**Hand-over note: CNC gantry router for small joinery shops**

The customer makes cabinet fronts, signs and templates. He has outgrown a hobby machine but has no room or money for an industrial one. Several shops like his have asked, so plan for 20 machines a year.

He needs a three-axis CNC gantry router on its own stand, for wood and board.

- Travel 900 × 600 × 150 mm; stock up to 150 mm high must pass.
- Feed 8 m/min over the table, 3 m/min up and down.
- Cutting force at the tool 100 N. Position within 0.2 mm over the table's length.
- Spindle: water-cooled, 1.5 kW, 24,000 rpm, 220 V, body 80 mm across and 188 mm long, up to 6 kg. It must not sink when the power fails.
- Stock up to 50 kg, held with size 8 T-slot nuts (DIN 508), each pulled with up to 2 kN.
- Floor space 1.5 × 1.2 m, with everything at the ends of its travel.
- Table between 700 and 900 mm above the floor.
- Mass up to 200 kg, since it comes in on a hand pallet truck.
- Room at 15 to 25 °C, with fine wood dust; one shift a day.
- The control cabinet stands apart. Every electrical lead to it must unplug at the machine.
- An emergency stop within reach from the front; all metal bodies earthed.

**Price.** He will pay about €7,000 without the cabinet. Material, bought parts and outside work should stay under €4,000.

**Who builds it.** A one-man workshop that makes small CNC machines. It cannot machine a metal face longer than half a metre, and there is one pair of hands for lifting and assembly.

**Design reasoning**

**What the brief loads**

X runs along the table, Y along the beam, Z upright. I estimate 45 kg moving on X, 18 kg on Y and 10 kg on Z, with a 6 kg spindle. At 2 m/s² the X axis needs 45 × 2 + 100 = 190 N, plus drag.

The cutter at table height is 235 mm below the beam's middle, so 100 N twists the beam with 23.5 N m. The Y rails are 120 mm apart, with two blocks each. A block then sees 23,500/120/2 + 100/4 = 123 N from cutting, against a rating of 11.4 kN. Stiffness decides the sizes, not strength.

**Fitting 900 mm of travel into a 1.5 m bay**

| Question | Taken | Weighed against it | Why it loses |
|---|---|---|---|
| What moves lengthwise | The gantry | The table | 900 of table + 900 of travel = 1,800 mm |
| Long seats for the rails | Extruded profiles | Welded or cast bed | Needs a 1.1 m face machined, which the workshop cannot do |
| X drive | A screw on each side | One screw in the middle | Needs a bar under the table, where the cross members carry the planks |
| Beam | Three 40 × 80 profiles bolted into a U | One closed 80 × 160 profile | The nut holder and its shim need 40.5 mm; the blocks leave 28 |
| Motors | Closed-loop steppers | Servos | Cost more, for thrust we do not need |

**A gantry that leans back**

The beam is 820 long, 160 high and 80 deep, with its underside 155 above the table. The Y nut sits partly in the U's channel, so the carriage stays close to the beam.

The 16 mm uprights sweep back from their blocks to the beam. The cutter is therefore 40 mm ahead of the front block's middle. With the blocks centred under the beam it would be 128 mm ahead.

Sideways, a bare upright 160 wide and 197 high would give 50 × 197³/(3 × 69,000 × 54,600) = 0.03 mm under half the cutting force, if its top joint could turn. A brace 80 wide and 200 high under each end of the beam holds that joint square.

**Screws and motors**

All screws are 16 mm rolled ball screws, class C7. X and Y have a lead of 10, so 8 m/min is 800 rpm. Z has a lead of 5, so 3 m/min is 600 rpm. The motors hold 2.2 N m; I count on half when running. Thrust is 2π × 0.9 × 1.1/lead.

| Axis | Needs, before drag | Has |
|---|---|---|
| X | 190 N | 2 × 620 N |
| Y | 18 × 2 + 100 = 136 N | 620 N |
| Z | 100 weight + 100 cutting + 20 = 220 N | 1,240 N |

The X screws are fixed at both ends. With a 13.4 mm root over 1.1 m, that puts whip near 3,000 rpm, against about 2,100 with one floating end. Either would run at 800. Fixing both ends also makes the screw four times stiffer at its softest place: 108 against 27 N/µm (EA/L). The price is heat. The aluminium base outgrows the steel screw, and I estimate 0.14 kN per kelvin, still to be tested. Y has a floating end.

Z would sink without current: 100 N × 5 mm × 0.9/2π = 0.07 N m turns its screw. The Z motor therefore has a 0.5 N m spring-applied brake.

**Keeping seven screw supports in line**

The flanged supports sit in bores in milled plates. Two dowels place each plate on its profile: one locates, and the other runs in a socket eased to 5.1 mm and only clocks it. On the driven ends of X and Y the motor mount's spigot enters the same bore as the support, so one bore lines up both. The Z screw's support lies in a seat milled into the Z body. A shim of 0.2 to 0.8 mm under each nut holder brings the nut to its screw.

**Table, spindle and stand**

Six T-slot planks, 22 thick, make a table 600 × 900. The inner ones span 440 mm between cross members. With 500 N at mid-span on two planks they sag about 250 × 440³/(48 × 69,000 × 77,400) = 0.08 mm.

Two split clamps, at a pitch of 84, hold the spindle. They swing 0.2° each way about a dowel, so the spindle can be set upright sideways. Fore and aft it needs shims.

The stand is welded from steel tube with 3 mm walls, on levelling feet. Someone will stand on its lower rails, so I count 1,000 N there: 1,000 × 940/4/4,700 = 50 MPa in a stretcher, which yields at 235.

**What each piece is made from, at 20 machines a year**

No piece justifies a die or mould of its own. Small plates are milled, long pieces are sawn from stock sections, and sheet goes out for laser cutting.

| Pieces | Material | Process, and what it asks |
|---|---|---|
| Legs, aprons, cross tubes, stretchers | Mild steel S235 | Sawn tube, welded, painted; closed tubes need a vent |
| Side members, cross members, beam, planks | Aluminium 6063-T6 | Extruded, sawn, ends milled; most holes fall on slots and cores |
| Chain tray | Aluminium 6063-T6 | Angle, sawn and drilled |
| Corner and end plates, uprights, braces, nut plates, nut holders and guards, Z body, top plate, slide, stop block, clamps, mounts | Aluminium 6061-T6 | Milled; inside corners take the cutter's radius |
| Brackets, socket panel | Mild steel S235 | Laser-cut and bent |
| Foot plates, nut strips | Mild steel S235 | Laser-cut plate and sawn flat bar, tapped |
| Chain arm | Steel S355 | Laser-cut and bent |
| Nut holder shims | Stainless 304 | Laser-cut |
| Stop posts | Free-cutting steel | Turned from hexagon bar |
| Board | Plywood | Routed |

Bought: size 15 rails and blocks, screws, supports, couplings, motors, spindle, sensors, chains and sockets.

**Leads that travel with the spindle**

Three drag chains carry leads and water hoses to the gantry, carriage and slide. A separator keeps power leads from signals. Fourteen keyed M12 sockets on a rear panel take the cabinet's leads. Earth wires run to base, stand, gantry, carriage and slide.

**One pair of hands: order of building**

1. Weld the stand; fit feet and board.
2. Bolt the base, set it on the board, and screw the planks on from below.
3. Fit X rails, screws, corner plates, motors and uprights.
4. Build the beam aside and set it on the uprights; then the Y drive.
5. Fit the Z body, its drive and the slide.
6. Clamp the spindle on the bench, fit it and set it upright.
7. Fit chains, panel and leads.

The heaviest lift onto the stand is the bare base, about 22 kg by its sections, and the beam is about 12 kg; one man can lift either. The stand's welded frame, about 37 kg, he has to lift one end at a time.

In service, planks come off from below, through holes in the board and past its front edge. The chains' bars snap open to change a lead. The cross members' screws end up behind the X rails and screws, so they are set with thread locker.

**Check against the brief**

| Target | Verdict |
|---|---|
| Travel 900 × 600 × 150 | Met: 919 × 647 × 178 between buffers |
| Stock 150 high | Met: 155 under the beam; the cutter may then stand out up to 33 mm |
| 8 and 3 m/min | Met by calculation, at 800 and 600 rpm |
| 100 N cutting force | Met on thrust and guide load; deflection at the tool to be tested |
| 0.2 mm over the length | Missed at worst: C7 allows about 0.15 over 900, and 5 K lengthens the screw by about 0.07; the controller must correct the lead error measured on each machine, and the result is then to be tested |
| Spindle, up to 6 kg | Met: 80 mm clamps; their four M6 at 4 N m grip with about 2 × 0.1 × 13.3 = 2.7 kN, against 160 N of weight and cutting |
| No sinking | Met: 0.5 against 0.07 N m |
| 50 kg of stock | Met: about 4 MPa in the inner planks, of at least 160 at yield; they sag about 0.08 mm |
| Size 8 nuts, 2 kN | Met: about 104 MPa in the slot's lip, which yields at 160 or more |
| Floor 1.5 × 1.2 m | To be checked once the guard is laid out: about 1.35 × 1.08 m without it, with all travel, and the Y chain's larger loop will widen that |
| Table 700 to 900 high | Met: 802 |
| No machined metal face over 500 | Met: the longest is the Z body's, 410 |
| Up to 200 kg | Still open: an estimated 146 kg, to which the guard and the larger chains add; the first machine is to be weighed |
| 15 to 25 °C | To be tested: an estimated 0.7 kN at 5 K from assembly at 20 °C, and up to 1.9 kN with a stalled motor, of the 2.1 kN a support may carry |
| Dust, one shift a day | To be tested; if dust gets past the seals and wipers, rails and screws need bellows, whose room has to be worked out |
| Leads unplug | Missed by one: fourteen leads plug in, but the cabinet's earth wire goes under a screw; before the first delivery it needs a locking plug, wired so that the cabinet's power drops before the earth parts; its 10 mm² are too thick for an M12 socket, so a larger socket, its room on the panel and how far its earth pin must lead have to be worked out; the guard's door lock needs a socket too |
| Stop and earthing | Met: button on the right front leg, 600 above the floor; earth continuity to be tested |
| Under €4,000 | Not costed; parts and outside work, guard included, have to be priced before release; stock profiles, rolled screws, steppers and repeated parts serve it, while the guard works against it |

Trade-offs I accept, except the uncovered rails and screws, which wait for the dust test, and the tight chains and the open cutter, which must be changed before release:

- Rails and screws are uncovered, so only seals and wipers keep dust out.
- The chains bend the thickest lead at about four diameters, so leads are wearing parts. That lead carries the spindle's 220 V and can give a shock once its insulation cracks, so all three chains need the radius its maker allows for constant bending; room for their larger loops has to be worked out.
- At the foot of its working stroke, 5 mm above the buffers, the collet nut is 18 mm above the table. A longer cutter can reach into the table, and only the controller's tool zero prevents it. It can then break and fly, so table and gantry need a clear guard all round, its door locked until spindle and axes stand still; that also keeps hands off the open screws, but adds mass and cost.
- Counted from the home sensor, the 900 mm stroke ends 4 mm short of the table's rear edge.

The model still has the tight chains, and it lacks the guard with its door lock, that lock's socket and the earth wire's locking plug.

design.py (build123d, millimetres) builds the pieces and their assembly, and ends with product, the parts list, where each made piece names the folder of its shop programs. Its other words: bodies: what moves as one, the first standing still; joins: how the copies of a body hold; joints: a tree, each at 0 in the pose drawn; stops: copies that meet at the end of a range; couples: gears, screws, belts and cables; cables: drawn only; order: each copy with the way it comes from, and how far; show: about six seconds of the product at work; slings: cloth or cord fast to two bodies; carries: the load of its use; yearly: how many are made in a year; spec: the ratings, loads, sizes and flows of such a product; drives: what moves each axis; tools: tool points with their payload; unit: two parts of one bought reducer or screw. Part 1 of 4:

FILE: design.py
"""Moving-gantry CNC router, 900 x 600 x 150 mm, on its stand."""
import math
from collections import defaultdict, namedtuple
from functools import cache

from build123d import *


# ---------------------------------------------------------------- stock and standards
PLATE = 16  # aluminium plate, faced on both sides
THICK_PLATE = 20  # the plates that carry a motor or close the beam
BRACKET_T, BRACKET_BEND_R = 3, 3
ARM_T, ARM_BEND_R = 4, 8
EDGE_R = 2  # upright corners of the plates
CORNER_R = 4
INSIDE_R = 5
LEAD_IN = 0.5
PITCH = {3: 0.5, 4: 0.7, 5: 0.8, 6: 1, 8: 1.25, 10: 1.5, 12: 1.75}
CLEARANCE = {3: 3.4, 4: 4.5, 5: 5.5, 6: 6.6, 8: 9}  # ISO 273, medium
COUNTERBORE = {4: (8, 4.5), 5: (10, 5.5), 6: (11, 6.5), 8: (14, 9)}  # for ISO 4762 heads: across, deep
CAP_HEAD = {3: (5.5, 2.5), 4: (7, 3), 5: (8.5, 4), 6: (10, 5), 8: (13, 6)}  # across, key
BUTTON_HEAD = {4: (7.6, 2.2, 2.5), 5: (9.5, 2.75, 3), 6: (10.5, 3.3, 4), 8: (14, 4.4, 5)}  # across, high, key
COUNTERSINK = 9  # ISO 10642 M4
DOWEL_D, DOWEL_L, DOWEL_IN, DOWEL_PILOT = 5, 16, 10, 4.8  # ISO 8734; pressed into a blind hole of the plate that it locates
DOWEL_EASED = 5.1  # the socket of a plate's second dowel, which only clocks it and takes up the error in their spacing
EARTH_M = 5

# Heavy 40-series profile with slot 8
CELL = 40
PROFILE_R = 2
SLOT_MOUTH = 8.2
SLOT_LIP = 4.5
SLOT_W = 20
SLOT_SIDE = 6.5  # depth at which the slot's side turns to 45 degrees
SLOT_DEPTH = 12.2
DIE_R = 0.5
CORE_D = 6.8  # tapped M8
CORE_THREAD, CROSS_THREAD = 16, 20
VOID_NECK, VOID_SHOULDER, VOID_WAIST, VOID_WALL = 6, 12.5, 5.5, 4  # the hollow between two cores
KEY_HOLE = 7  # lets a hexagon key reach a screw head that lies in a slot
HEAD_SEAT = 13  # depth of a screw's seat in a slot's floor
DOWEL_EDGE = 5.5  # from the profile's faces to a dowel in its corner

# Profile rail 15 with square blocks
RAIL_W, RAIL_H, RAIL_WAIST = 15, 15, 11
RAIL_PITCH = 60
RAIL_HEAD, RAIL_SINK = 7.5, 5.3
RAIL_RELIEF = 1  # where a rail runs on over a plate, the plate's edge lies this far under the rail's seat
PLUG_T = 1.1
BLOCK_H, BLOCK_W, BLOCK_GAP = 28, 34, 4.3
BLOCK_STEEL, BLOCK_CAPS, BLOCK_L = 39.4, 56, 61.4  # lengths over the steel, the end caps and the seals
BLOCK_HOLES, BLOCK_THREAD = 26, 5
BLOCK_PLAY = 0.05
GREASE_D, GREASE_L, GREASE_BALL, GREASE_ELBOW = 6, 5.5, 4, 8  # grease nipples
GREASE_M, GREASE_STUD, GREASE_PORT = 4, 8.5, 10  # their stud, and the depth of its hole under the seal's face
STRIP_W, STRIP_T = 12, 5  # nut strip in the slot under a rail

# Ball screws 16 x 10 and 16 x 5, with ends for size 12 supports
SCREW_D = 16
FAST_LEAD, FINE_LEAD = 10, 5
TRACK_PITCH, TRACK_R, TRACK_CIRCLE = 5, 1.65, 16.7  # for balls of 3.175; the fast screws have two starts
JOURNAL_D, JOURNAL_L, JOURNAL_THREAD = 12, 40, 16  # the thread begins inside the support, so the locknut clamps the bearings
DRIVE_END_D, DRIVE_END_L = 10, 15
FLOAT_D, FLOAT_L, FLOAT_BEARING_D, BEARING_W = 10, 11, 26, 8  # bearing 6000
GROOVE_D, GROOVE_W = 9.6, 1.1  # DIN 471
# Each X screw is fixed at both ends against whip. Its shim sets it free of strain at 20 C; the aluminium base then adds 0.14 kN a kelvin,
# so the machine wants a room of 15 to 25 C, where that stays a third of the 2.1 kN that a support may carry.
SHIM_D, SHIM_T = 18, 1  # DIN 988, picked in steps of 0.1
NUT_D, NUT_FLANGE_D, NUT_FLANGE_T, NUT_FLATS, NUT_CIRCLE = 28, 48, 10, 40, 38  # DIN 69051 form B
FAST_NUT_L, FINE_NUT_L = 47, 40
FK_PILOT, FK_BODY, FK_FLANGE, FK_SQUARE, FK_ROUND, FK_CIRCLE = 36, 17, 10, 44, 54, 44  # FK12
FF_PILOT, FF_BODY, FF_FLANGE, FF_SQUARE, FF_ROUND, FF_CIRCLE = 34, 8, 7, 42, 52, 42  # FF12
FLANGE_SINK = 4
FK_L = FK_BODY + FK_FLANGE
BK_W, BK_H, BK_L, BK_CENTRE, BK_BOSS, BK_SHOULDER, BK_ACROSS, BK_ALONG, BK_SINK = 60, 43, 25, 25, 35, 32.5, 46, 13, 1.5  # BK12
BEARING_D, COLLAR_D, SEAL_D = 28, 17, 26  # a pair of 7001 angular-contact bearings
LOCKNUT_SQUARE, LOCKNUT_L = 19, 13  # RN12
ROUND_NUT_D, ROUND_NUT_L, ROUND_NUT_SLOT, FAR_THREAD = 22, 8, (2, 3), 12  # ZM12, on the front end of an X screw
GUARD_T, GUARD_BORE, GUARD_CHAMFER = 10, 26, 4  # the black flange round that nut
GUARD_RECESS_D, GUARD_RECESS_H = 36.5, 1.5  # clears the FK12's pilot, which stands out of the front plate

# Closed-loop stepper, NEMA 23, and its jaw coupling
MOTOR_SQUARE, MOTOR_L, MOTOR_FLANGE, MOTOR_REAR, ENCODER_L = 57, 81, 5, 14, 22
MOTOR_PILOT, MOTOR_PILOT_H, MOTOR_HOLES = 38.1, 1.6, 47.14
MOTOR_SHAFT_D, MOTOR_SHAFT_L = 8, 21
MOTOR_SEAT = 38.2
MOTOR_OFF = 80  # from the screw's shoulder to the motor's flange
HOLDING_TORQUE = 2.2  # N m; half of it is counted on when running
BRAKE_D, BRAKE_L = 50, 30  # on the Z motor only
MOTOR_SOCKET_M, MOTOR_SOCKET_L, MOTOR_PLUG_D, MOTOR_PLUG_L, MOTOR_PLUG_THREAD = 12, 8, 14.5, 36, 7  # M12 x 1
COUPLING_D, COUPLING_L, HUB_L, COUPLING_OFF = 25, 30, 11, 42
HUB_SCREW_X, HUB_SCREW_SEAT, HUB_SLIT = 8.5, 3, 1

# Home sensors, inductive, M8 x 1. Their targets pass by their faces, so running into a stop does them no harm
SENSOR_D, SENSOR_L, SENSOR_GAP = 8, 40, 1.5
SENSOR_BRACKET_W, SENSOR_BRACKET_FOOT = 48, 30  # it slides in a slot: on X that squares the gantry
SENSOR_BRACKET_H, SENSOR_UP, SENSOR_ASIDE = 21, 14, 13  # all stays under the table's top; of the two holes, the one toward the buffer is used
# Polyurethane buffers; a stalled motor squeezes them by about 5
BUFFER_D, BUFFER_TIP, BUFFER_STUD, BUFFER_H = 15, 12, 10, 15
BUFFER_SPACER = 3  # under the buffers beside an FK12 flange, which leaves them 8 to squeeze
POST_FLATS, POST_RELIEF_W, POST_CHAMFER = 15, 2, 0.7  # the hexagon clears the FK12 flange at any angle
Post = namedtuple("Post", "length m stud")
X_POST, Z_POST = Post(40, 8, 14), Post(30, 5, 20)  # they carry buffers on the front plates, and on the Z nut

# ---------------------------------------------------------------- stand
BASE_Z = 700  # top of the stand's board
STAND_FRONT, STAND_L = 60, 1060
BOARD_T = 27
LEG, TUBE_WALL, TUBE_R = 60, 3, 5
APRON_NARROW = 40
STRETCHER_Z = 200
FOOT_PLATE_Z, FOOT_PLATE_T = 42, 10
FOOT_M, FOOT_STUD, FOOT_D, FOOT_H = 10, 50, 50, 24  # levelling feet
VENT = 4  # lets the air out of a tube while it is welded
STAND_BOLT_SPAN, STAND_KEY_HOLE = 800, 14
RIVET_NUT_D, RIVET_NUT_HEAD, RIVET_NUT_L, RIVET_NUT_THREAD = 6, 7, 8.7, 4.5  # M4 with a reduced head
STOP_Z, STOP_BOX, STOP_BASE_H, STOP_H, STOP_WALL, STOP_FIX = 600, 68, 27, 53, 2.5, (20, 27)  # stop button
LEG_EARTH_Z = 570  # on the right rear leg
ACCESS_HOLE = 12  # in the board, under each screw of the planks

# ---------------------------------------------------------------- base and X axis
BASE_W, BASE_L = 600, 1120
PLANK_PITCH, PLANK_T, PLANK_L, PLANK_COUNT, PLANK_FRONT = 100, 22, 900, 6, 10
PLANK_W = 99.5  # the seams between the planks take up the extrusion's tolerance
CROSS_PITCH = 440  # three members under the table, the inner two
TEE_PITCH, TEE_MOUTH, TEE_LIP, TEE_W, TEE_DEPTH = 50, 8.5, 4, 18, 11  # 7 under the lips, as DIN 650 asks for the size 8 nuts of DIN 508
PLANK_BOLT_OFF = 10  # toward the table's middle
OUTER_BOLTS, OUTER_BOLT_PITCH = 4, 210  # of an outer plank, clear of the side member's key holes
X_RAIL_OUT, X_RAIL_FIRST = 15, 20  # the rail's end before the base, and its first hole behind the base's front
EAR_OUT, EAR_HALF = 41, 22  # the corner plates' ears, from the screw's axis
REAR_EAR_HALF, REAR_TOP_OUT = 30, 20
TRAY_W, TRAY_H, TRAY_T, TRAY_UP = 50, 30, 3, 4
TRAY_SCREWS_Z = (-3, 8)  # from the screw's axis
POST_AT, X_BUFFER_AT, X_SENSOR_Y = (31, -12), (12, 30), 1090
PANEL_W, PANEL_OUT, PANEL_UP, PANEL_DOWN, PANEL_SCREWS, PANEL_SCREW_PITCH = 270, 130, 35, 88, 4, 80  # socket panel
SOCKET_PITCH, SOCKET_DOWN, SOCKET_M = 32, 34, 16
# The panel's two rows of sockets, signals above and power below, from left to right
SOCKET_ROWS = (("x left encoder", "x left sensor", "x right sensor", "z sensor", "z encoder", "y sensor", "y encoder", "x right encoder"),
               ("x left motor", "stop", "spindle", "z motor", "y motor", "x right motor"))
PANEL_EARTH_XS, PANEL_EARTH_DOWN = (76, 96, 116), 68  # earth screws for the supply, the stand and the gantry
ROOF_EARTH_AT, BASE_EARTH_X = (-90, 22), -190  # the strap from the panel to the base
HOSE_BRACKET_X, UNION_M, UNION_OUT = 182, 12, 62

# ---------------------------------------------------------------- gantry and Y axis
BEAM_Y, BEAM_Z, BEAM_L = 720, 957, 820  # front face, underside, length
BEAM_BOLTS, BEAM_BOLT_PITCH, BEAM_BOLT_SEAT = 5, 160, 15
Y_RAIL_L = 840
X_BLOCKS_Y = (-108, 12)  # this and the following from the beam's face
X_NUT_Y = -52
UPRIGHT_FRONT, UPRIGHT_NOSE, UPRIGHT_HEEL, UPRIGHT_BACK = -130, -10, 36, 130
UPRIGHT_TAIL = 108
UPRIGHT_FOOT, UPRIGHT_ANKLE, UPRIGHT_KNEE, UPRIGHT_HIP, UPRIGHT_WAIST = -19, 12, 48, 175, 215  # from the X rail's height
NOTCH_HALF, NOTCH_H, RELIEF_W, RELIEF_H = 36, 7, 12, 7  # room for the nut, and for the beam's corner
TAIL_GRIP = 20
BRACE_TOP, BRACE_H, BRACE_FOOT, BRACE_NOSE = 80, 200, 24, 12
BRACE_SCREWS_DOWN, BRACE_SCREWS_OUT = (32, 112), (14, 44)
WINDOW_OUT, WINDOW_DOWN, WINDOW_W, WINDOW_H, WINDOW_CHAMFER = 41, 53, 40, 18, 1  # the cables' way through the right brace
BRACE_EARTH_AT = ((27, -150), (12, -150))  # one for the wire that comes, and one for the wire that goes on
NUT_PLATE_W, NUT_PLATE_UP, NUT_PLATE_DOWN = 80, 106, 28  # from the screw's axis
NUT_PLATE_ACROSS, NUT_PLATE_ROWS = 50, (62, 92)
HOLDER_W, HOLDER_L, HOLDER_ACROSS, HOLDER_ALONG, HOLDER_CHAMFER = 52, 40, 40, 24, 6
HOLDER_CENTRE = NUT_FLATS / 2
HOLDER_SHIM_T = 0.5  # under each holder; picked from 0.2 to 0.8, to bring the nut in line with its supports
END_EAR_OUT, DRIVE_EAR_HALF, IDLE_EAR_HALF = 32, 40, 22
Y_BUFFER_UP, LEAD_HOLE, LEAD_HOLE_BACK = 32, 8, 38  # the hole lets the Y sensor's lead out of the beam
MOUNT_SQUARE, MOUNT_BORE, MOUNT_SPIGOT, MOUNT_CHAMFER, MOUNT_WINDOW, MOUNT_RIM = 60, 30, 2.5, 3, 28, 6

# ---------------------------------------------------------------- carriage, slide and spindle
CARRIAGE_X = 10
BODY_W, BODY_H = 140, 410
LAND_H, BK_PLAY = 2, 0.05  # the Z rails are pushed against the flanks of a land, and the BK12 lies in a seat in it
Y_BLOCKS_APART, Y_NUT_X = 80, -22
Z_RAILS_APART, Z_RAIL_L, Z_RAIL_UP, Z_RAIL_FIRST = 100, 400, 5, 20
Z_THREAD = 280
TOP_DEPTH, TOP_CHAMFER, TOP_SCREWS_X, TOP_DOWELS = 75, 35, (-58, -36, 36, 58), 94
Z_SENSOR_AT, BODY_EARTH_AT, SLIDE_EARTH_X = (0, 293), ((35, 250), (-62, 250)), -50
Z_STOP_W, Z_STOP_H, Z_STOP_T, Z_STOP_SCREWS, Z_STOP_SCREWS_UP = 54, 20, 32, 18, 10  # the block under the Z screw's end
Z_DOWN = 40
SLIDE_UP, SLIDE_H = 9, 184  # its lower edge over the beam's underside, and its height
Z_BLOCKS_UP, Z_NUT_UP = (70, 161), 124  # this and the following from the slide's lower edge
POCKET_W, POCKET_FROM, POCKET_TO = 54, 100, 163
SPACER_T, SPACER_END = 10, 7
CLAMP_T, CLAMPS_UP = 25, (0, 84)
CLAMP_W, CLAMP_OUT, CLAMP_GAP = 120, 50, 2
CAP_W, CAP_CHAMFER, CAP_EAR, CAP_SCREWS = 90, 9, 19, 107
# The saddles are screwed on by their feet, outside the caps. With these screws slack, the clamped spindle swings 0.2 degrees each way about a dowel for tramming
SADDLE_SCREWS, SADDLE_HOLE, SADDLE_FOOT, SADDLE_WAIST, SADDLE_RELIEF, PIVOT_X = 129, 5.8, 10, 112, 14, -20
SPINDLE_D, SPINDLE_L, SPINDLE_UP = 80, 188, -66  # 1.5 kW spindle in the clamps; a cutter that stands 18 out still reaches the table
NOSE_L, SPINDLE_CAP, PLUG_L, NIPPLE_L = 15, 12, 28, 16
PLUG_AT, NIPPLES_AT = (0, -16), ((-22, 10), (22, 10))
COLLET_END, CUTTER_D, CUTTER_OUT = 45, 6, 32

# ---------------------------------------------------------------- drag chains, 15 x 38 inside
LINK, CHAIN_W, CHAIN_H, CHAIN_IN_W, CHAIN_IN_H = 28, 48, 20, 38, 15
SEPARATOR_T = 1.6  # in the middle of each link, between the power leads and the rest
END_L, END_T, END_HOLE_AT, END_HOLES = 28, 3, 19, 24
TOOTH_END, TOOTH_W, TOOTH_T, TEETH_APART = 37, 13.5, 3.3, 20.8  # the two teeth of an end link, to which the cables are tied
TIE_AT, TIE_W, TIE_T, TIE_ROOM = 32, 3.6, 1.2, (18.5, 17.6)
BRACKET_W, BRACKET_OUT, BRACKET_DOWN, BRACKET_HOLES, BRACKET_HOLES_DOWN = 60, 76, 26, 30, 16
BRACKET_SLOTS_OUT, BRACKET_SLOT_PLAY = 50, 6
X_BRACKET_Y, X_BRACKET_Z = -28, 890
Y_BRACKET_Z = 1305
Z_CHAIN_X, Z_CHAIN_UP = -52, 368  # its fixed end on the Z body
ARM_W, ARM_OUT, ARM_ANGLE, ARM_FOOT, ARM_HOLE_UP, ARM_HOLES, ARM_END, ARM_R = 52, 38, 32, 27, 173, 30, 8, 8
ARM_BELOW = 12  # from the foot's lower edge to its screws

# ---------------------------------------------------------------- what follows from these
SIDES = (1, -1)
BASE_H = 2 * CELL
STAND_TOP = BASE_Z - BOARD_T
STAND_Y = STAND_FRONT + STAND_L / 2
LEG_L = STAND_TOP - FOOT_PLATE_Z - FOOT_PLATE_T
LONG_TUBE_L, CROSS_TUBE_L = STAND_L - 2 * LEG, BASE_W - 2 * LEG
STAND_BOLT_X = BASE_W / 2 - CELL / 2
CROSS_L = BASE_W - 4 * CELL
CROSS_YS, REAR_Y = [CELL / 2 + k * CROSS_PITCH for k in range(3)], BASE_L - CELL / 2
PLANK_XS = [(k - (PLANK_COUNT - 1) / 2) * PLANK_PITCH for k in range(PLANK_COUNT)]
OUTER_BOLT_YS = [PLANK_FRONT + PLANK_L / 2 + (k - (OUTER_BOLTS - 1) / 2) * OUTER_BOLT_PITCH for k in range(OUTER_BOLTS)]
PLANK_BOLT_XS = [x - math.copysign(PLANK_BOLT_OFF, x) for x in PLANK_XS]
PLANK_BOLTS = [(x, y) for x in PLANK_BOLT_XS for y in (CROSS_YS if abs(x) < CROSS_L / 2 else OUTER_BOLT_YS)]
X_RAIL_L = BASE_L + X_RAIL_OUT
X_RAIL_Z, X_SCREW_Z = BASE_Z + 1.5 * CELL, BASE_Z + CELL / 2
UPRIGHT_IN = BASE_W / 2 + BLOCK_H
UPRIGHT_OUT = UPRIGHT_IN + PLATE
X_SCREW_X = UPRIGHT_OUT - HOLDER_SHIM_T - HOLDER_CENTRE
X_SHOULDER = BASE_L - FK_FLANGE
X_THREAD = X_SHOULDER - FK_FLANGE - SHIM_T
FAR_JOURNAL_L = SHIM_T + FK_L + ROUND_NUT_L
TRAY_X, TRAY_Z, TRAY_L = X_SCREW_X + EAR_OUT, BASE_Z + TRAY_UP, PLATE + BASE_L + THICK_PLATE
BEAM_H, BEAM_DEPTH = 4 * CELL, 2 * CELL
BODY_BACK = BEAM_Y - BLOCK_H
BODY_FRONT = BODY_BACK - PLATE  # the seats of the Z rails
BODY_T, LAND_W = PLATE + LAND_H, Z_RAILS_APART - RAIL_W
Y_SCREW_Y, Y_SCREW_Z = BODY_BACK + HOLDER_SHIM_T + HOLDER_CENTRE, BEAM_Z + BEAM_H / 2
Y_THREAD = BEAM_L - FK_FLANGE - FF_FLANGE + 2
Y_RAILS_UP = (CELL / 2, BEAM_H - CELL / 2)
Z_SCREW_Y = BODY_FRONT - BK_CENTRE
Z_SHOULDER = BEAM_Z + BODY_H + PLATE - MOTOR_OFF
SLIDE_Z = BEAM_Z + SLIDE_UP
SLIDE_BACK = BODY_FRONT - BLOCK_H - SPACER_T
SLIDE_FRONT = SLIDE_BACK - PLATE
POCKET_DEPTH = SLIDE_BACK - (Z_SCREW_Y - HOLDER_CENTRE) + HOLDER_SHIM_T
Z_STOP_UP = SLIDE_UP + Z_NUT_UP - HOLDER_L / 2 - Z_DOWN - BUFFER_H - Z_STOP_H
SPINDLE_Y, SPINDLE_Z = SLIDE_FRONT - CLAMP_OUT, SLIDE_Z + SPINDLE_UP
MOUNT_L = MOTOR_OFF - FK_FLANGE - THICK_PLATE
X_CHAIN_X, Y_CHAIN_Y = TRAY_X + TRAY_T + CHAIN_W / 2, BEAM_Y + CHAIN_W / 2
X_RANGE = (X_POST.length + BUFFER_H - (BEAM_Y + X_NUT_Y - NUT_PLATE_W / 2), BASE_L - BUFFER_SPACER - BUFFER_H - BEAM_Y - UPRIGHT_HEEL)
Y_RANGE = tuple(side * (BEAM_L / 2 - BODY_W / 2 - BUFFER_H - spacer) - CARRIAGE_X for side, spacer in ((-1, 0), (1, BUFFER_SPACER)))
Z_RANGE = (-Z_DOWN, Z_SHOULDER - (SLIDE_Z + Z_NUT_UP + HOLDER_L / 2 + NUT_FLANGE_T + Z_POST.length + BUFFER_H))
X_RAIL_YS = list(range(X_RAIL_FIRST, BASE_L, RAIL_PITCH))
Y_RAIL_XS = [x - Y_RAIL_L / 2 for x in range(RAIL_PITCH // 2, Y_RAIL_L, RAIL_PITCH)]
Z_RAIL_ZS = list(range(Z_RAIL_FIRST, Z_RAIL_L, RAIL_PITCH))

RIGHT, LEFT, BACK, FRONT, UP, DOWN = (1, 0, 0), (-1, 0, 0), (0, 1, 0), (0, -1, 0), (0, 0, 1), (0, 0, -1)
STANDING, HANGING = (Align.CENTER, Align.CENTER, Align.MIN), (Align.CENTER, Align.CENTER, Align.MAX)


def chain_run(before, count, after, rise):
    """Each link's heading in degrees. The `count` links between `before` and `after` slope so that the chain rises by `rise`."""
    left = rise / LINK - sum(math.sin(math.radians(a)) for a in before + after)
    return before + [180 - math.degrees(math.asin(left / count))] * count + after


def chain_pins(headings):
    pins = [Vector(0, 0)]
    for heading in headings:
        pins.append(pins[-1] + Vector(LINK, 0).rotate(Axis.Z, heading))
    return pins


X_CHAIN = chain_run([0] * 28 + [45, 90, 145, 155], 11, [168, 176, 180], X_BRACKET_Z - TRAY_Z - TRAY_T)
Y_CHAIN = chain_run([0] * 25 + [50, 100, 135], 7, [155, 170, 180, 180], Y_BRACKET_Z - BEAM_Z - BEAM_H)
Z_CHAIN = chain_run([0] * 5 + [25, 55, 80, 100, 125, 155], 6, [180], BODY_BACK - SLIDE_FRONT + ARM_T + ARM_OUT + CHAIN_H)
X_CHAIN_START = BEAM_Y + X_BRACKET_Y - END_HOLE_AT + chain_pins(X_CHAIN)[-1].X
Y_CHAIN_START = BEAM_L / 2 + THICK_PLATE / 2 - END_HOLE_AT
Y_BRACKET_X = Y_CHAIN_START - chain_pins(Y_CHAIN)[-1].X + END_HOLE_AT
Z_CHAIN_START = BEAM_Z + Z_CHAIN_UP + END_HOLE_AT
Z_CHAIN_END = Z_CHAIN_START + chain_pins(Z_CHAIN)[-1].X - END_HOLE_AT

# ---------------------------------------------------------------- kinds of hole, and sketches
HoleKind = namedtuple("HoleKind", "d depth through head sink tap pitch thread fit cone ream reach", defaults=(True, 0, 0, 0, 0, 0, False, 0, 0, 0))
Holes = namedtuple("Holes", "kind way points")  # way: the face's outward direction


def plain(d, depth):
    return HoleKind(d, depth)


def sunk(m, depth, sink=None):
    """Clearance hole with a counterbore for a socket cap screw."""
    return HoleKind(CLEARANCE[m], depth, head=COUNTERBORE[m][0], sink=sink or COUNTERBORE[m][1])


def tapped(m, depth, pitch=None):
    pitch = pitch or PITCH[m]
    return HoleKind(round(m - pitch + 0.01, 1), depth, tap=m, pitch=pitch, thread=depth)


def blind(m, thread):
    """Blind thread, drilled three pitches deeper."""
    return tapped(m, thread)._replace(depth=thread + 3 * PITCH[m], through=False)


def seat(d, depth):
    """Hole with a lead-in at both ends; the large ones are bored to H7."""
    return HoleKind(d, depth, fit=True)


def reamed(depth, beyond=1):
    """Blind H7 hole for a dowel, with a lead-in. Its pilot is drilled deeper by `beyond`, or else only by the drill's point."""
    return HoleKind(DOWEL_PILOT, depth + beyond, False, cone=DOWEL_D + 0.8, ream=DOWEL_D, reach=depth)


DOWEL_SEAT, DOWEL_SOCKET = reamed(DOWEL_IN + 1), reamed(DOWEL_L - DOWEL_IN + 2, 0)  # where a dowel is pressed in, and where its free end goes
DOWEL_PAIR = ((DOWEL_SOCKET, -1), (DOWEL_SOCKET._replace(ream=DOWEL_EASED), 1))  # the locating and the clocking socket, each with its side


def on_top(kind, height, spots):
    return Holes(kind, UP, [(x, y, height) for x, y in spots])


def below(kind, spots):
    return Holes(kind, DOWN, [(x, y, 0) for x, y in spots])


def four(dx, dy=None, about=((0, 0),)):
    """The corners of a rectangle about each of the given centres."""
    return [(x + i * dx / 2, y + j * (dy or dx) / 2) for x, y in about for i in (-1, 1) for j in (-1, 1)]


def on_circle(d):
    return four(d / math.sqrt(2))


def mirrored(holes):
    return Holes(holes.kind, (-holes.way[0], *holes.way[1:]), [(-x, y, z) for x, y, z in holes.points])


def at(point, z=UP, x=None):
    return Location(Plane(point, x_dir=x, z_dir=z))


def drill(*groups):
    """Cuts groups of holes into the part being built. Threads are plain, at their major diameter."""
    for kind, way, points in groups:
        with Locations(*[at(point, way) for point in points]):
            for d, depth in ((kind.d, kind.depth), (kind.head, kind.sink), (kind.tap, kind.thread), (kind.ream, kind.reach)):
                if d:
                    Cylinder(d / 2, depth, align=HANGING, mode=Mode.SUBTRACT)
            if kind.cone:
                Cone(kind.d / 2, kind.cone / 2, (kind.cone - kind.d) / 2, align=HANGING, mode=Mode.SUBTRACT)
            if kind.reach == kind.depth:
                with Locations((0, 0, -kind.depth)):
                    Cone(0, kind.d / 2, 0.3 * kind.d, align=HANGING, mode=Mode.SUBTRACT)
            if kind.fit:
                Cone(kind.d / 2, kind.d / 2 + LEAD_IN, LEAD_IN, align=HANGING, mode=Mode.SUBTRACT)
                with Locations((0, 0, -kind.depth)):
                    Cone(kind.d / 2 + LEAD_IN, kind.d / 2, LEAD_IN, align=STANDING, mode=Mode.SUBTRACT)


def outline(corners, plane=Plane.XY):
    """A sketch through corners (x, y, radius), listed anticlockwise."""
    with BuildSketch(plane) as sketch:
        Polygon(*[corner[:2] for corner in corners], align=None)
        for radius in {corner[2] for corner in corners} - {0}:
            spots = [Vector(x, y) for x, y, r in corners if r == radius]
            fillet([v for v in sketch.vertices() if any((Vector(v) - spot).length < 1e-4 for spot in spots)], radius)
    return sketch.sketch


def oblong(x0, x1, y0, y1, r):
    return [(x0, y0, r), (x1, y0, r), (x1, y1, r), (x0, y1, r)]


def symmetric(right):
    """A whole outline from its right half, listed upward."""
    return right + [(-x, y, r) for x, y, r in reversed(right)]


def turned(corners, quarters):
    for _ in range(quarters):
        corners = [(-y, x, r) for x, y, r in corners]
    return corners


def chamfered_square(side, cut):
    return [corner for quarter in range(4) for corner in turned([(side / 2, side / 2 - cut, 1), (side / 2 - cut, side / 2, 1)], quarter)]


def lathe_section(points):
    """Half section through points (radius, z), to be revolved about Z."""
    with BuildSketch(Plane.XZ) as section:
        with BuildLine():
            Polyline(*points, close=True)
        make_face()
    return section.sketch


# ================================================================ stand
STOP_HOLES = Holes(plain(RIVET_NUT_D, TUBE_WALL)._replace(cone=RIVET_NUT_HEAD), FRONT, [(k * STOP_FIX[0], -LEG / 2, STOP_Z - FOOT_PLATE_Z - FOOT_PLATE_T + k * STOP_FIX[1]) for k in SIDES])
LEG_VENT = Holes(plain(VENT, TUBE_WALL), BACK, [(0, LEG / 2, LEG / 2)])
LEG_EARTH_THREAD = Holes(tapped(EARTH_M, TUBE_WALL), FRONT, [(0, -LEG / 2, LEG_EARTH_Z - FOOT_PLATE_Z - FOOT_PLATE_T)])  # masked when the stand is painted
APRON_BOLT_ZS = [(LONG_TUBE_L + k * STAND_BOLT_SPAN) / 2 for k in SIDES]
APRON_BOLT_HOLES = Holes(plain(CLEARANCE[6], TUBE_WALL), BACK, [(0, LEG / 2, z) for z in APRON_BOLT_ZS])  # drilled after welding
APRON_KEY_HOLES = Holes(plain(STAND_KEY_HOLE, TUBE_WALL), FRONT, [(0, -LEG / 2, z) for z in APRON_BOLT_ZS])
CROSS_TUBE_VENT = Holes(plain(VENT, TUBE_WALL), FRONT, [(0, -APRON_NARROW / 2, CROSS_TUBE_L / 2)])
STRETCHER_VENT = Holes(plain(VENT, TUBE_WALL), FRONT, [(0, -APRON_NARROW / 2, LONG_TUBE_L / 2)])
FOOT_PLATE_OUTLINE = oblong(-LEG / 2, LEG / 2, -LEG / 2, LEG / 2, TUBE_R)
FOOT_HOLE = on_top(tapped(FOOT_M, FOOT_PLATE_T), FOOT_PLATE_T, [(0, 0)])
BOARD_OUTLINE = oblong(-STAND_L / 2, STAND_L / 2, -BASE_W / 2, BASE_W / 2, TUBE_R)
BOARD_HOLES = [on_top(plain(CLEARANCE[8], BOARD_T), BOARD_T, four(STAND_BOLT_SPAN, 2 * STAND_BOLT_X)),
               on_top(plain(ACCESS_HOLE, BOARD_T), BOARD_T, [(y - STAND_Y, x) for x, y in PLANK_BOLTS if y > STAND_FRONT])]


def steel_tube(w, h, length, *holes):
    with BuildPart() as tube:
        with BuildSketch():
            RectangleRounded(w, h, TUBE_R)
            RectangleRounded(w - 2 * TUBE_WALL, h - 2 * TUBE_WALL, TUBE_R - TUBE_WALL, mode=Mode.SUBTRACT)
        extrude(amount=length)
        drill(*holes)
    return tube.part


def make_leg():
    return steel_tube(LEG, LEG, LEG_L, LEG_VENT)


def make_stop_leg():
    return steel_tube(LEG, LEG, LEG_L, LEG_VENT, STOP_HOLES)


def make_earth_leg():
    return steel_tube(LEG, LEG, LEG_L, LEG_VENT, LEG_EARTH_THREAD)


def make_long_apron():
    return steel_tube(APRON_NARROW, LEG, LONG_TUBE_L, APRON_BOLT_HOLES, APRON_KEY_HOLES)


def make_cross_tube():
    return steel_tube(LEG, APRON_NARROW, CROSS_TUBE_L, CROSS_TUBE_VENT)


def make_stretcher():
    return steel_tube(APRON_NARROW, APRON_NARROW, LONG_TUBE_L, STRETCHER_VENT)


def make_foot_plate():
    with BuildPart() as plate:
        extrude(outline(FOOT_PLATE_OUTLINE), FOOT_PLATE_T)
        drill(FOOT_HOLE)
    return plate.part


def make_board():
    with BuildPart() as board:
        extrude(outline(BOARD_OUTLINE), BOARD_T)
        drill(*BOARD_HOLES)
    return board.part


# ================================================================ profiles: the section lies in XY, the length along Z
def profile_cores(nx, ny):
    return [((i - (nx - 1) / 2) * CELL, (j - (ny - 1) / 2) * CELL) for i in range(nx) for j in range(ny)]


def profile_outline(nx, ny):
    floor = SLOT_W / 2 - (SLOT_DEPTH - SLOT_SIDE)
    slot = [(SLOT_MOUTH / 2, 0), (SLOT_MOUTH / 2, SLOT_LIP), (SLOT_W / 2, SLOT_LIP), (SLOT_W / 2, SLOT_SIDE), (floor, SLOT_DEPTH)]
    slot = [(-s, d) for s, d in slot] + slot[::-1]
    corners = []
    for quarter, (along, across) in enumerate([(nx, ny), (ny, nx)] * 2):
        side = [(x + s, d - across * CELL / 2, DIE_R) for x, _ in profile_cores(along, 1) for s, d in slot]
        corners += turned([(-along * CELL / 2, -across * CELL / 2, PROFILE_R)] + side, quarter)
    return corners


def profile_void(nx, ny):
    """The hollow between the cores of a 2 x 1 or 2 x 2 profile."""
    core, wall = (ny - 1) * CELL / 2, ny * CELL / 2 - VOID_WALL
    arm = [(VOID_SHOULDER, core + VOID_WAIST, EDGE_R), (VOID_NECK, core + VOID_WAIST + VOID_SHOULDER - VOID_NECK, EDGE_R), (VOID_NECK, wall, EDGE_R)]
    if nx == ny:
        return [c for quarter in range(4) for c in turned([(VOID_SHOULDER, VOID_SHOULDER, INSIDE_R)] + symmetric(arm), quarter)]
    return symmetric(arm) + turned(symmetric(arm), 2)


def both_ends(kind, length, spots):
    return [below(kind, spots), on_top(kind, length, spots)]


def core_threads(nx, ny, length, depth):
    return both_ends(tapped(8, depth)._replace(through=False), length, profile_cores(nx, ny))


def profile_bar(nx, ny, length, *holes):
    with BuildPart() as bar:
        with BuildSketch():
            add(outline(profile_outline(nx, ny)))
            add(outline(profile_void(nx, ny)), mode=Mode.SUBTRACT)
            with Locations(*profile_cores(nx, ny)):
                Circle(CORE_D / 2, mode=Mode.SUBTRACT)
        extrude(amount=length)
        drill(*holes)
    return bar.part


SIDE_CORES, CROSS_CORES, BEAM_CORES = core_threads(2, 2, BASE_L, CORE_THREAD), core_threads(2, 1, CROSS_L, CROSS_THREAD), core_threads(2, 1, BEAM_L, CORE_THREAD)
DOWEL_AT = CELL - DOWEL_EDGE
SIDE_DOWELS = [holes for kind, k in DOWEL_PAIR for holes in both_ends(kind, BASE_L, [(k * DOWEL_AT, k * DOWEL_AT)])]  # the locating one lies next to the screw
WEB_DOWELS = [holes for kind, k in DOWEL_PAIR for holes in both_ends(kind, BEAM_L, [(k * DOWEL_AT, DOWEL_EDGE - CELL / 2)])]
REAR_EARTH_THREAD = Holes(tapped(EARTH_M, VOID_WALL), FRONT, [(0, -CELL / 2, CROSS_L / 2 + BASE_EARTH_X)])
# The planks are screwed on from below, through the board
SIDE_PLANK_HOLES = Holes(sunk(6, BASE_H, HEAD_SEAT), FRONT, [(CELL / 2, -CELL, y) for y in OUTER_BOLT_YS])
SIDE_KEY_HOLES = Holes(plain(KEY_HOLE, BASE_H), LEFT, [(-CELL, k * CELL / 2, y) for k in SIDES for y in CROSS_YS + [REAR_Y]])
CROSS_PLANK_HOLES = Holes(sunk(6, BASE_H, HEAD_SEAT), LEFT, [(-CELL, 0, CROSS_L / 2 + x) for x in PLANK_BOLT_XS[1:-1]])
BEAM_BOLT_XS = [(k - (BEAM_BOLTS - 1) / 2) * BEAM_BOLT_PITCH for k in range(BEAM_BOLTS)]
FLANGE_BOLT_HOLES = Holes(sunk(6, CELL, BEAM_BOLT_SEAT), BACK, [(CELL / 2, CELL / 2, BEAM_L / 2 + x) for x in BEAM_BOLT_XS])
FLANGE_KEY_HOLES = Holes(plain(KEY_HOLE, CELL), BACK, [(-CELL / 2, CELL / 2, BEAM_L / 2 + k * (UPRIGHT_OUT + x)) for k in SIDES for x in BRACE_SCREWS_OUT])
PLANK_HOLES, OUTER_PLANK_HOLES = [Holes(blind(6, 15), FRONT, [(PLANK_BOLT_OFF, 0, y - PLANK_FRONT) for y in ys]) for ys in (CROSS_YS, OUTER_BOLT_YS)]
TEE_SLOT = [(TEE_MOUTH / 2, 0), (TEE_MOUTH / 2, TEE_LIP), (TEE_W / 2, TEE_LIP), (TEE_W / 2, TEE_DEPTH)]
PLANK_OUTLINE = symmetric([(PLANK_W / 2, 0, DIE_R), (PLANK_W / 2, PLANK_T, DIE_R)] + [(TEE_PITCH / 2 + s, PLANK_T - d, DIE_R) for s, d in TEE_SLOT + [(-s, d) for s, d in TEE_SLOT[::-1]]])
X_STRIP_L, Y_STRIP_L = BASE_L - 4, BEAM_L - 4
X_STRIP_HOLES = on_top(tapped(4, STRIP_T), 0, [(y - BASE_L / 2, 0) for y in X_RAIL_YS])
Y_STRIP_HOLES = on_top(tapped(4, STRIP_T), 0, [(x, 0) for x in Y_RAIL_XS])
TRAY_PLATE_HOLES = Holes(plain(CLEARANCE[4], TRAY_T)._replace(cone=COUNTERSINK), RIGHT, [(TRAY_T, y, X_SCREW_Z + z - TRAY_Z) for y in (-PLATE / 2, BASE_L + THICK_PLATE / 2) for z in TRAY_SCREWS_Z])
TRAY_CHAIN_HOLES = on_top(plain(CLEARANCE[4], TRAY_T), TRAY_T, [(X_CHAIN_X - TRAY_X + k * END_HOLES / 2, X_CHAIN_START + END_HOLE_AT) for k in SIDES])


def make_side_member_right():
    return profile_bar(2, 2, BASE_L, *SIDE_CORES, *SIDE_DOWELS, SIDE_PLANK_HOLES, SIDE_KEY_HOLES)


def make_side_member_left():
    return profile_bar(2, 2, BASE_L, *SIDE_CORES, *map(mirrored, SIDE_DOWELS), mirrored(SIDE_PLANK_HOLES), mirrored(SIDE_KEY_HOLES))


def make_cross_member():
    return profile_bar(2, 1, CROSS_L, *CROSS_CORES, CROSS_PLANK_HOLES)


def make_rear_member():
    return profile_bar(2, 1, CROSS_L, *CROSS_CORES, REAR_EARTH_THREAD)


def make_beam_flange():
    return profile_bar(2, 1, BEAM_L, *BEAM_CORES, FLANGE_BOLT_HOLES, FLANGE_KEY_HOLES)


def make_beam_web():
    return profile_bar(2, 1, BEAM_L, *BEAM_CORES, *WEB_DOWELS)


def plank(holes):
    with BuildPart() as bar:
        extrude(outline(PLANK_OUTLINE), PLANK_L)
        drill(holes)
    return bar.part


def make_plank():
    return plank(PLANK_HOLES)


def make_outer_plank():
    return plank(OUTER_PLANK_HOLES)


def nut_strip(length, holes):
    with BuildPart() as strip:
        Box(length, STRIP_W, STRIP_T, align=HANGING)
        drill(holes)
    return strip.part


def make_x_nut_strip():
    return nut_strip(X_STRIP_L, X_STRIP_HOLES)


def make_y_nut_strip():
    return nut_strip(Y_STRIP_L, Y_STRIP_HOLES)


def make_chain_tray():
    with BuildPart() as tray:
        with BuildSketch(Plane.XZ.offset(PLATE)):
            Rectangle(TRAY_W, TRAY_T, align=Align.MIN)
            Rectangle(TRAY_T, TRAY_H, align=Align.MIN)
        extrude(amount=-TRAY_L)
        drill(TRAY_PLATE_HOLES, TRAY_CHAIN_HOLES)
    return tray.part


# ================================================================ corner plates: origin on the screw's axis, x outward, outer face on top
MEMBER_OUT = BASE_W / 2 - X_SCREW_X
MEMBER_IN = MEMBER_OUT - 2 * CELL
MEMBER_CORES = four(CELL, about=[(MEMBER_OUT - CELL, CELL / 2)])
MEMBER_DOWELS = below(DOWEL_SEAT, [(MEMBER_OUT - CELL + k * DOWEL_AT, CELL / 2 - k * DOWEL_AT) for k in SIDES])
FRONT_OUTLINE = [(MEMBER_IN, -CELL / 2, EDGE_R), (MEMBER_OUT - 10, -CELL / 2, 10), (MEMBER_OUT, -EAR_HALF, 10), (EAR_OUT, -EAR_HALF, CORNER_R), (EAR_OUT, EAR_HALF, CORNER_R),
                 (MEMBER_OUT - RAIL_RELIEF, EAR_HALF, INSIDE_R), (MEMBER_OUT - RAIL_RELIEF, 1.5 * CELL, EDGE_R), (MEMBER_IN, 1.5 * CELL, EDGE_R)]
FRONT_MEMBER_HOLES = on_top(sunk(8, PLATE), PLATE, MEMBER_CORES)
FRONT_POST_HOLE = below(tapped(X_POST.m, PLATE), [POST_AT])
REAR_OUTLINE = [(MEMBER_IN, -CELL / 2, EDGE_R), (-REAR_EAR_HALF - 10, -CELL / 2, 10), (-REAR_EAR_HALF, -REAR_EAR_HALF, CORNER_R), (EAR_OUT, -REAR_EAR_HALF, CORNER_R),
                (EAR_OUT, REAR_EAR_HALF, CORNER_R), (REAR_TOP_OUT, 1.5 * CELL, CORNER_R), (MEMBER_IN, 1.5 * CELL, EDGE_R)]
REAR_MEMBER_HOLES = on_top(sunk(8, THICK_PLATE), THICK_PLATE, MEMBER_CORES)
REAR_BUFFER_HOLE = below(tapped(4, THICK_PLATE), [X_BUFFER_AT])
MOUNT_THREADS = below(tapped(5, THICK_PLATE), four(MOTOR_HOLES))  # NEMA 23 pattern


def support_holes(thick, pilot=FK_PILOT, circle=FK_CIRCLE):
    """Seat and threads of a flanged screw support, FK12 or FF12."""
    return [below(seat(pilot, thick), [(0, 0)]), below(tapped(4, thick), on_circle(circle))]


FRONT_TRAY_THREADS, REAR_TRAY_THREADS = [Holes(blind(4, 11), RIGHT, [(EAR_OUT, z, thick / 2) for z in TRAY_SCREWS_Z]) for thick in (PLATE, THICK_PLATE)]
FRONT_HOLES = [FRONT_MEMBER_HOLES, MEMBER_DOWELS, FRONT_POST_HOLE, *support_holes(PLATE)]
REAR_HOLES = [REAR_MEMBER_HOLES, MEMBER_DOWELS, REAR_BUFFER_HOLE, MOUNT_THREADS, *support_holes(THICK_PLATE)]


def make_front_plate_right():
    with BuildPart() as plate:
        extrude(outline(FRONT_OUTLINE), PLATE)
        drill(*FRONT_HOLES, FRONT_TRAY_THREADS)
    return plate.part


def make_front_plate_left():
    with BuildPart() as plate:
        extrude(outline(FRONT_OUTLINE), PLATE)
        drill(*FRONT_HOLES)
        mirror(plate.part, about=Plane.YZ, mode=Mode.REPLACE)
    return plate.part


def make_rear_plate_left():
    with BuildPart() as plate:
        extrude(outline(REAR_OUTLINE), THICK_PLATE)
        drill(*REAR_HOLES)
    return plate.part


def make_rear_plate_right():
    with BuildPart() as plate:
        extrude(outline(REAR_OUTLINE), THICK_PLATE)
        drill(*REAR_HOLES, REAR_TRAY_THREADS)
        mirror(plate.part, about=Plane.YZ, mode=Mode.REPLACE)
    return plate.part


# Nut guard: the round locknut and the screw's end turn inside it, under its face
GUARD_OUTLINE = chamfered_square(FK_SQUARE, GUARD_CHAMFER)
GUARD_SCREW_HOLES = on_top(sunk(4, GUARD_T), GUARD_T, on_circle(FK_CIRCLE))
GUARD_RECESS = below(plain(GUARD_RECESS_D, GUARD_RECESS_H)._replace(through=False), [(0, 0)])
GUARD_HOLES = [GUARD_SCREW_HOLES, on_top(plain(GUARD_BORE, GUARD_T), GUARD_T, [(0, 0)]), GUARD_RECESS]


def make_nut_guard():
    with BuildPart() as guard:
        extrude(outline(GUARD_OUTLINE), GUARD_T)
        drill(*GUARD_HOLES)
    return guard.part


BUFFER_THREAD, EARTH_THREAD = blind(4, 12), blind(EARTH_M, 10)


def post_relief(m):
    """Diameter of the relief behind a post's thread."""
    return round(m - 1.4 * PITCH[m], 1)


def stop_post(length, m, stud):
    r, neck = m / 2, post_relief(m) / 2
    with BuildPart() as post:
        with BuildSketch():
            RegularPolygon(POST_FLATS / 2, 6, major_radius=False)
        extrude(amount=length)
        revolve(lathe_section([(0, 0), (neck, 0), (neck, -POST_RELIEF_W), (r, -POST_RELIEF_W), (r, POST_CHAMFER - stud), (r - POST_CHAMFER, -stud), (0, -stud)]), Axis.Z)
        drill(on_top(BUFFER_THREAD, length, [(0, 0)]))
    return post.part


def make_x_stop_post():
    return stop_post(*X_POST)


def make_z_stop_post():
    return stop_post(*Z_POST)


# ================================================================ gantry
# Upright: origin at the beam's face and the X rail's height, x rearward, outer face on top
LEDGE = BEAM_Z - X_RAIL_Z
NOTCH_MID = X_NUT_Y + NUT_FLANGE_T / 2
UPRIGHT_OUTLINE = [(UPRIGHT_FRONT, UPRIGHT_FOOT, CORNER_R), (NOTCH_MID - NOTCH_HALF, UPRIGHT_FOOT, EDGE_R), (NOTCH_MID - NOTCH_HALF + NOTCH_H, UPRIGHT_FOOT + NOTCH_H, INSIDE_R),
                   (NOTCH_MID + NOTCH_HALF - NOTCH_H, UPRIGHT_FOOT + NOTCH_H, INSIDE_R), (NOTCH_MID + NOTCH_HALF, UPRIGHT_FOOT, EDGE_R), (UPRIGHT_HEEL, UPRIGHT_FOOT, EDGE_R),
                   (UPRIGHT_HEEL, UPRIGHT_ANKLE, 10), (UPRIGHT_BACK, UPRIGHT_HIP, 10), (UPRIGHT_BACK, UPRIGHT_WAIST, 10), (UPRIGHT_TAIL, LEDGE + BEAM_H, CORNER_R),
                   (BEAM_DEPTH, LEDGE + BEAM_H, EDGE_R), (BEAM_DEPTH, LEDGE - RELIEF_H, INSIDE_R), (BEAM_DEPTH - RELIEF_W, LEDGE - RELIEF_H, INSIDE_R), (BEAM_DEPTH - RELIEF_W, LEDGE, 1),
                   (UPRIGHT_NOSE, LEDGE, CORNER_R), (UPRIGHT_FRONT, UPRIGHT_KNEE, 10)]
UPRIGHT_BLOCK_HOLES = on_top(sunk(4, PLATE), PLATE, four(BLOCK_HOLES, about=[(y, 0) for y in X_BLOCKS_Y]))
UPRIGHT_NUT_THREADS = on_top(tapped(6, PLATE), PLATE, [(X_NUT_Y + k * NUT_PLATE_ACROSS / 2, X_SCREW_Z + z - X_RAIL_Z) for k in SIDES for z in NUT_PLATE_ROWS])
UPRIGHT_BRACKET_THREADS = on_top(tapped(5, PLATE), PLATE, [(X_BRACKET_Y + k * BRACKET_HOLES / 2, X_BRACKET_Z - BRACKET_HOLES_DOWN - X_RAIL_Z) for k in SIDES])
UPRIGHT_BRACE_HOLES = Holes(sunk(6, PLATE), DOWN, [(CELL / 2, LEDGE - down, 0) for down in BRACE_SCREWS_DOWN])
UPRIGHT_BEAM_HOLES = Holes(sunk(6, UPRIGHT_BACK - BEAM_DEPTH, UPRIGHT_BACK - BEAM_DEPTH - TAIL_GRIP), RIGHT, [(UPRIGHT_BACK, LEDGE + (k + 0.5) * CELL, PLATE / 2) for k in range(4)])
UPRIGHT_HOLES = [UPRIGHT_BLOCK_HOLES, UPRIGHT_NUT_THREADS, UPRIGHT_BRACKET_THREADS, UPRIGHT_BRACE_HOLES, UPRIGHT_BEAM_HOLES]


def make_upright_right():
    with BuildPart() as upright:
        extrude(outline(UPRIGHT_OUTLINE), PLATE)
        drill(*UPRIGHT_HOLES)
    return upright.part


def make_upright_left():
    with BuildPart() as upright:
        mirror(make_upright_right(), about=Plane.YZ)
    return upright.part


# Brace: origin where upright and beam meet
BRACE_OUTLINE = [(0, -BRACE_H, EDGE_R), (BRACE_FOOT, -BRACE_H, CORNER_R), (BRACE_TOP, -BRACE_NOSE, 10), (BRACE_TOP, 0, EDGE_R), (0, 0, EDGE_R)]
BRACE_WINDOW = oblong(WINDOW_OUT - WINDOW_W / 2, WINDOW_OUT + WINDOW_W / 2, -WINDOW_DOWN - WINDOW_H / 2, -WINDOW_DOWN + WINDOW_H / 2, INSIDE_R)
BRACE_UPRIGHT_THREADS = Holes(blind(6, 18), LEFT, [(0, -down, PLATE / 2) for down in BRACE_SCREWS_DOWN])
BRACE_BEAM_THREADS = Holes(blind(8, 18), BACK, [(out, 0, PLATE / 2) for out in BRACE_SCREWS_OUT])
BRACE_EARTH_THREADS = below(EARTH_THREAD, BRACE_EARTH_AT)


def make_brace():
    with BuildPart() as brace:
        extrude(outline(BRACE_OUTLINE), PLATE)
        drill(BRACE_UPRIGHT_THREADS, BRACE_BEAM_THREADS)
    return brace.part


def make_cable_brace():
    with BuildPart() as brace:
        add(make_brace())
        extrude(outline(BRACE_WINDOW), PLATE, mode=Mode.SUBTRACT)
        faces = brace.faces().sort_by(Axis.Z)
        chamfer([edge for face in (faces[0], faces[-1]) for edge in face.inner_wires()[0].edges()], WINDOW_CHAMFER)
        drill(BRACE_EARTH_THREADS)
    return brace.part


# Nut plate: origin on the screw's axis
NUT_PLATE_OUTLINE = oblong(-NUT_PLATE_W / 2, NUT_PLATE_W / 2, -NUT_PLATE_DOWN, NUT_PLATE_UP, CORNER_R)

NUT_PLATE_UPRIGHT_HOLES = on_top(sunk(6, PLATE), PLATE, [(k * NUT_PLATE_ACROSS / 2, z) for k in SIDES for z in NUT_PLATE_ROWS])
NUT_PLATE_HOLDER_HOLES = on_top(sunk(5, PLATE), PLATE, four(HOLDER_ALONG, HOLDER_ACROSS))


def make_nut_plate():
    with BuildPart() as plate:
        extrude(outline(NUT_PLATE_OUTLINE), PLATE)
        drill(NUT_PLATE_UPRIGHT_HOLES, NUT_PLATE_HOLDER_HOLES)
    return plate.part


# Nut holder: the nut's flange lies on z = 0, the foot faces -y
HOLDER_OUTLINE = symmetric([(HOLDER_W / 2, -HOLDER_CENTRE, 1), (HOLDER_W / 2, HOLDER_CENTRE - HOLDER_CHAMFER, 1), (HOLDER_W / 2 - HOLDER_CHAMFER, HOLDER_CENTRE, 1)])
HOLDER_BORE = Holes(seat(NUT_D, HOLDER_L), DOWN, [(0, 0, 0)])
NUT_SIDE_SPOTS = [(k * NUT_CIRCLE / 2, 0) for k in SIDES]  # on Z they take the stop posts
HOLDER_NUT_THREADS = Holes(blind(5, 12), DOWN, [(x, y, 0) for x, y in on_circle(NUT_CIRCLE) + NUT_SIDE_SPOTS])
HOLDER_FOOT_THREADS = Holes(blind(5, 11), FRONT, [(x, -HOLDER_CENTRE, z) for x, z in four(HOLDER_ACROSS, HOLDER_ALONG, [(0, HOLDER_L / 2)])])


def make_nut_holder():
    with BuildPart() as holder:
        extrude(outline(HOLDER_OUTLINE), HOLDER_L)
        drill(HOLDER_BORE, HOLDER_NUT_THREADS, HOLDER_FOOT_THREADS)
    return holder.part


# Beam end plates: origin on the screw's axis, x rearward, outer face on top
BEAM_FACE = BEAM_Y - Y_SCREW_Y
END_BEAM_HOLES = on_top(sunk(8, THICK_PLATE), THICK_PLATE, [(BEAM_FACE + CELL / 2, k * 1.5 * CELL) for k in SIDES] + [(BEAM_FACE + 1.5 * CELL, (k - 1.5) * CELL) for k in range(4)])
END_DOWELS = below(DOWEL_SEAT, [(BEAM_FACE + BEAM_DEPTH - DOWEL_EDGE, k * DOWEL_AT) for k in SIDES])
END_LEAD_HOLE = below(seat(LEAD_HOLE, THICK_PLATE), [(LEAD_HOLE_BACK, SENSOR_UP - CELL)])
END_CHAIN_THREADS = Holes(blind(4, 8.5), BACK, [(Y_CHAIN_Y - Y_SCREW_Y + k * END_HOLES / 2, BEAM_H / 2, THICK_PLATE / 2) for k in SIDES])
DRIVE_END_HOLES = [END_BEAM_HOLES, END_DOWELS, END_LEAD_HOLE, MOUNT_THREADS, *support_holes(THICK_PLATE), END_CHAIN_THREADS]
IDLE_END_HOLES = [END_BEAM_HOLES, END_DOWELS, *support_holes(THICK_PLATE, FF_PILOT, FF_CIRCLE)]


def end_plate_outline(ear):
    front = BEAM_FACE + RAIL_RELIEF
    return oblong(front, BEAM_FACE + BEAM_DEPTH, -BEAM_H / 2, BEAM_H / 2, EDGE_R) + [(front, ear, INSIDE_R), (-END_EAR_OUT, ear, EDGE_R), (-END_EAR_OUT, -ear, EDGE_R), (front, -ear, INSIDE_R)]


DRIVE_END_OUTLINE, IDLE_END_OUTLINE = end_plate_outline(DRIVE_EAR_HALF), end_plate_outline(IDLE_EAR_HALF)


def make_drive_end_plate():
    with BuildPart() as plate:
        extrude(outline(DRIVE_END_OUTLINE), THICK_PLATE)
        drill(*DRIVE_END_HOLES)
    return plate.part


def make_idle_end_plate():
    with BuildPart() as plate:
        extrude(outline(IDLE_END_OUTLINE), THICK_PLATE)
        drill(*IDLE_END_HOLES)
        mirror(plate.part, about=Plane.YZ, mode=Mode.REPLACE)
    return plate.part


# Motor mount: the motor lies on z = 0, the spigot enters the support's seat
MOUNT_OUTLINE = chamfered_square(MOUNT_SQUARE, MOUNT_CHAMFER)
MOUNT_WINDOW_OUTLINE = oblong(-MOUNT_WINDOW / 2, MOUNT_WINDOW / 2, MOUNT_RIM, MOUNT_L - MOUNT_RIM, 6.5)
MOUNT_SPIGOT_D = FK_PILOT - 0.05
MOUNT_PASSAGE = Holes(plain(MOUNT_BORE, MOUNT_L + MOUNT_SPIGOT), DOWN, [(0, 0, 0)])
MOUNT_RECESS = Holes(plain(MOTOR_SEAT, MOUNT_SPIGOT)._replace(through=False), DOWN, [(0, 0, 0)])  # NEMA 23 pilot
MOUNT_SCREW_HOLES = Holes(plain(CLEARANCE[5], MOUNT_L), DOWN, [(x, y, 0) for x, y in four(MOTOR_HOLES)])


def make_motor_mount():
    with BuildPart() as mount:
        extrude(outline(MOUNT_OUTLINE), MOUNT_L)
        with Locations((0, 0, MOUNT_L)):
            Cylinder(MOUNT_SPIGOT_D / 2, MOUNT_SPIGOT, align=STANDING)
        chamfer(mount.edges().sort_by(Axis.Z)[-1], LEAD_IN)
        drill(MOUNT_PASSAGE, MOUNT_RECESS, MOUNT_SCREW_HOLES)
        extrude(outline(MOUNT_WINDOW_OUTLINE, Plane.XZ), MOUNT_SQUARE, both=True, mode=Mode.SUBTRACT)
    return mount.part


# ================================================================ carriage and slide: origin at the middle of the lower edge, front face on top
BODY_OUTLINE = oblong(-BODY_W / 2, BODY_W / 2, 0, BODY_H, 1)
BODY_LAND = oblong(-LAND_W / 2, LAND_W / 2, 0, BODY_H, 0)
BK_SEAT = oblong(-(BK_W + BK_PLAY) / 2, (BK_W + BK_PLAY) / 2, Z_SHOULDER - BEAM_Z - INSIDE_R - 1, BODY_H + 2 * INSIDE_R, INSIDE_R)
Y_BLOCK_SPOTS = four(BLOCK_HOLES, about=[(k * Y_BLOCKS_APART / 2, z) for k in SIDES for z in Y_RAILS_UP])
BODY_BLOCK_HOLES = [on_top(sunk(4, BODY_T, COUNTERBORE[4][1] + LAND_H), BODY_T, [(x, z) for x, z in Y_BLOCK_SPOTS if abs(x) < LAND_W / 2]),
                    on_top(sunk(4, PLATE), PLATE, [(x, z) for x, z in Y_BLOCK_SPOTS if abs(x) > LAND_W / 2])]
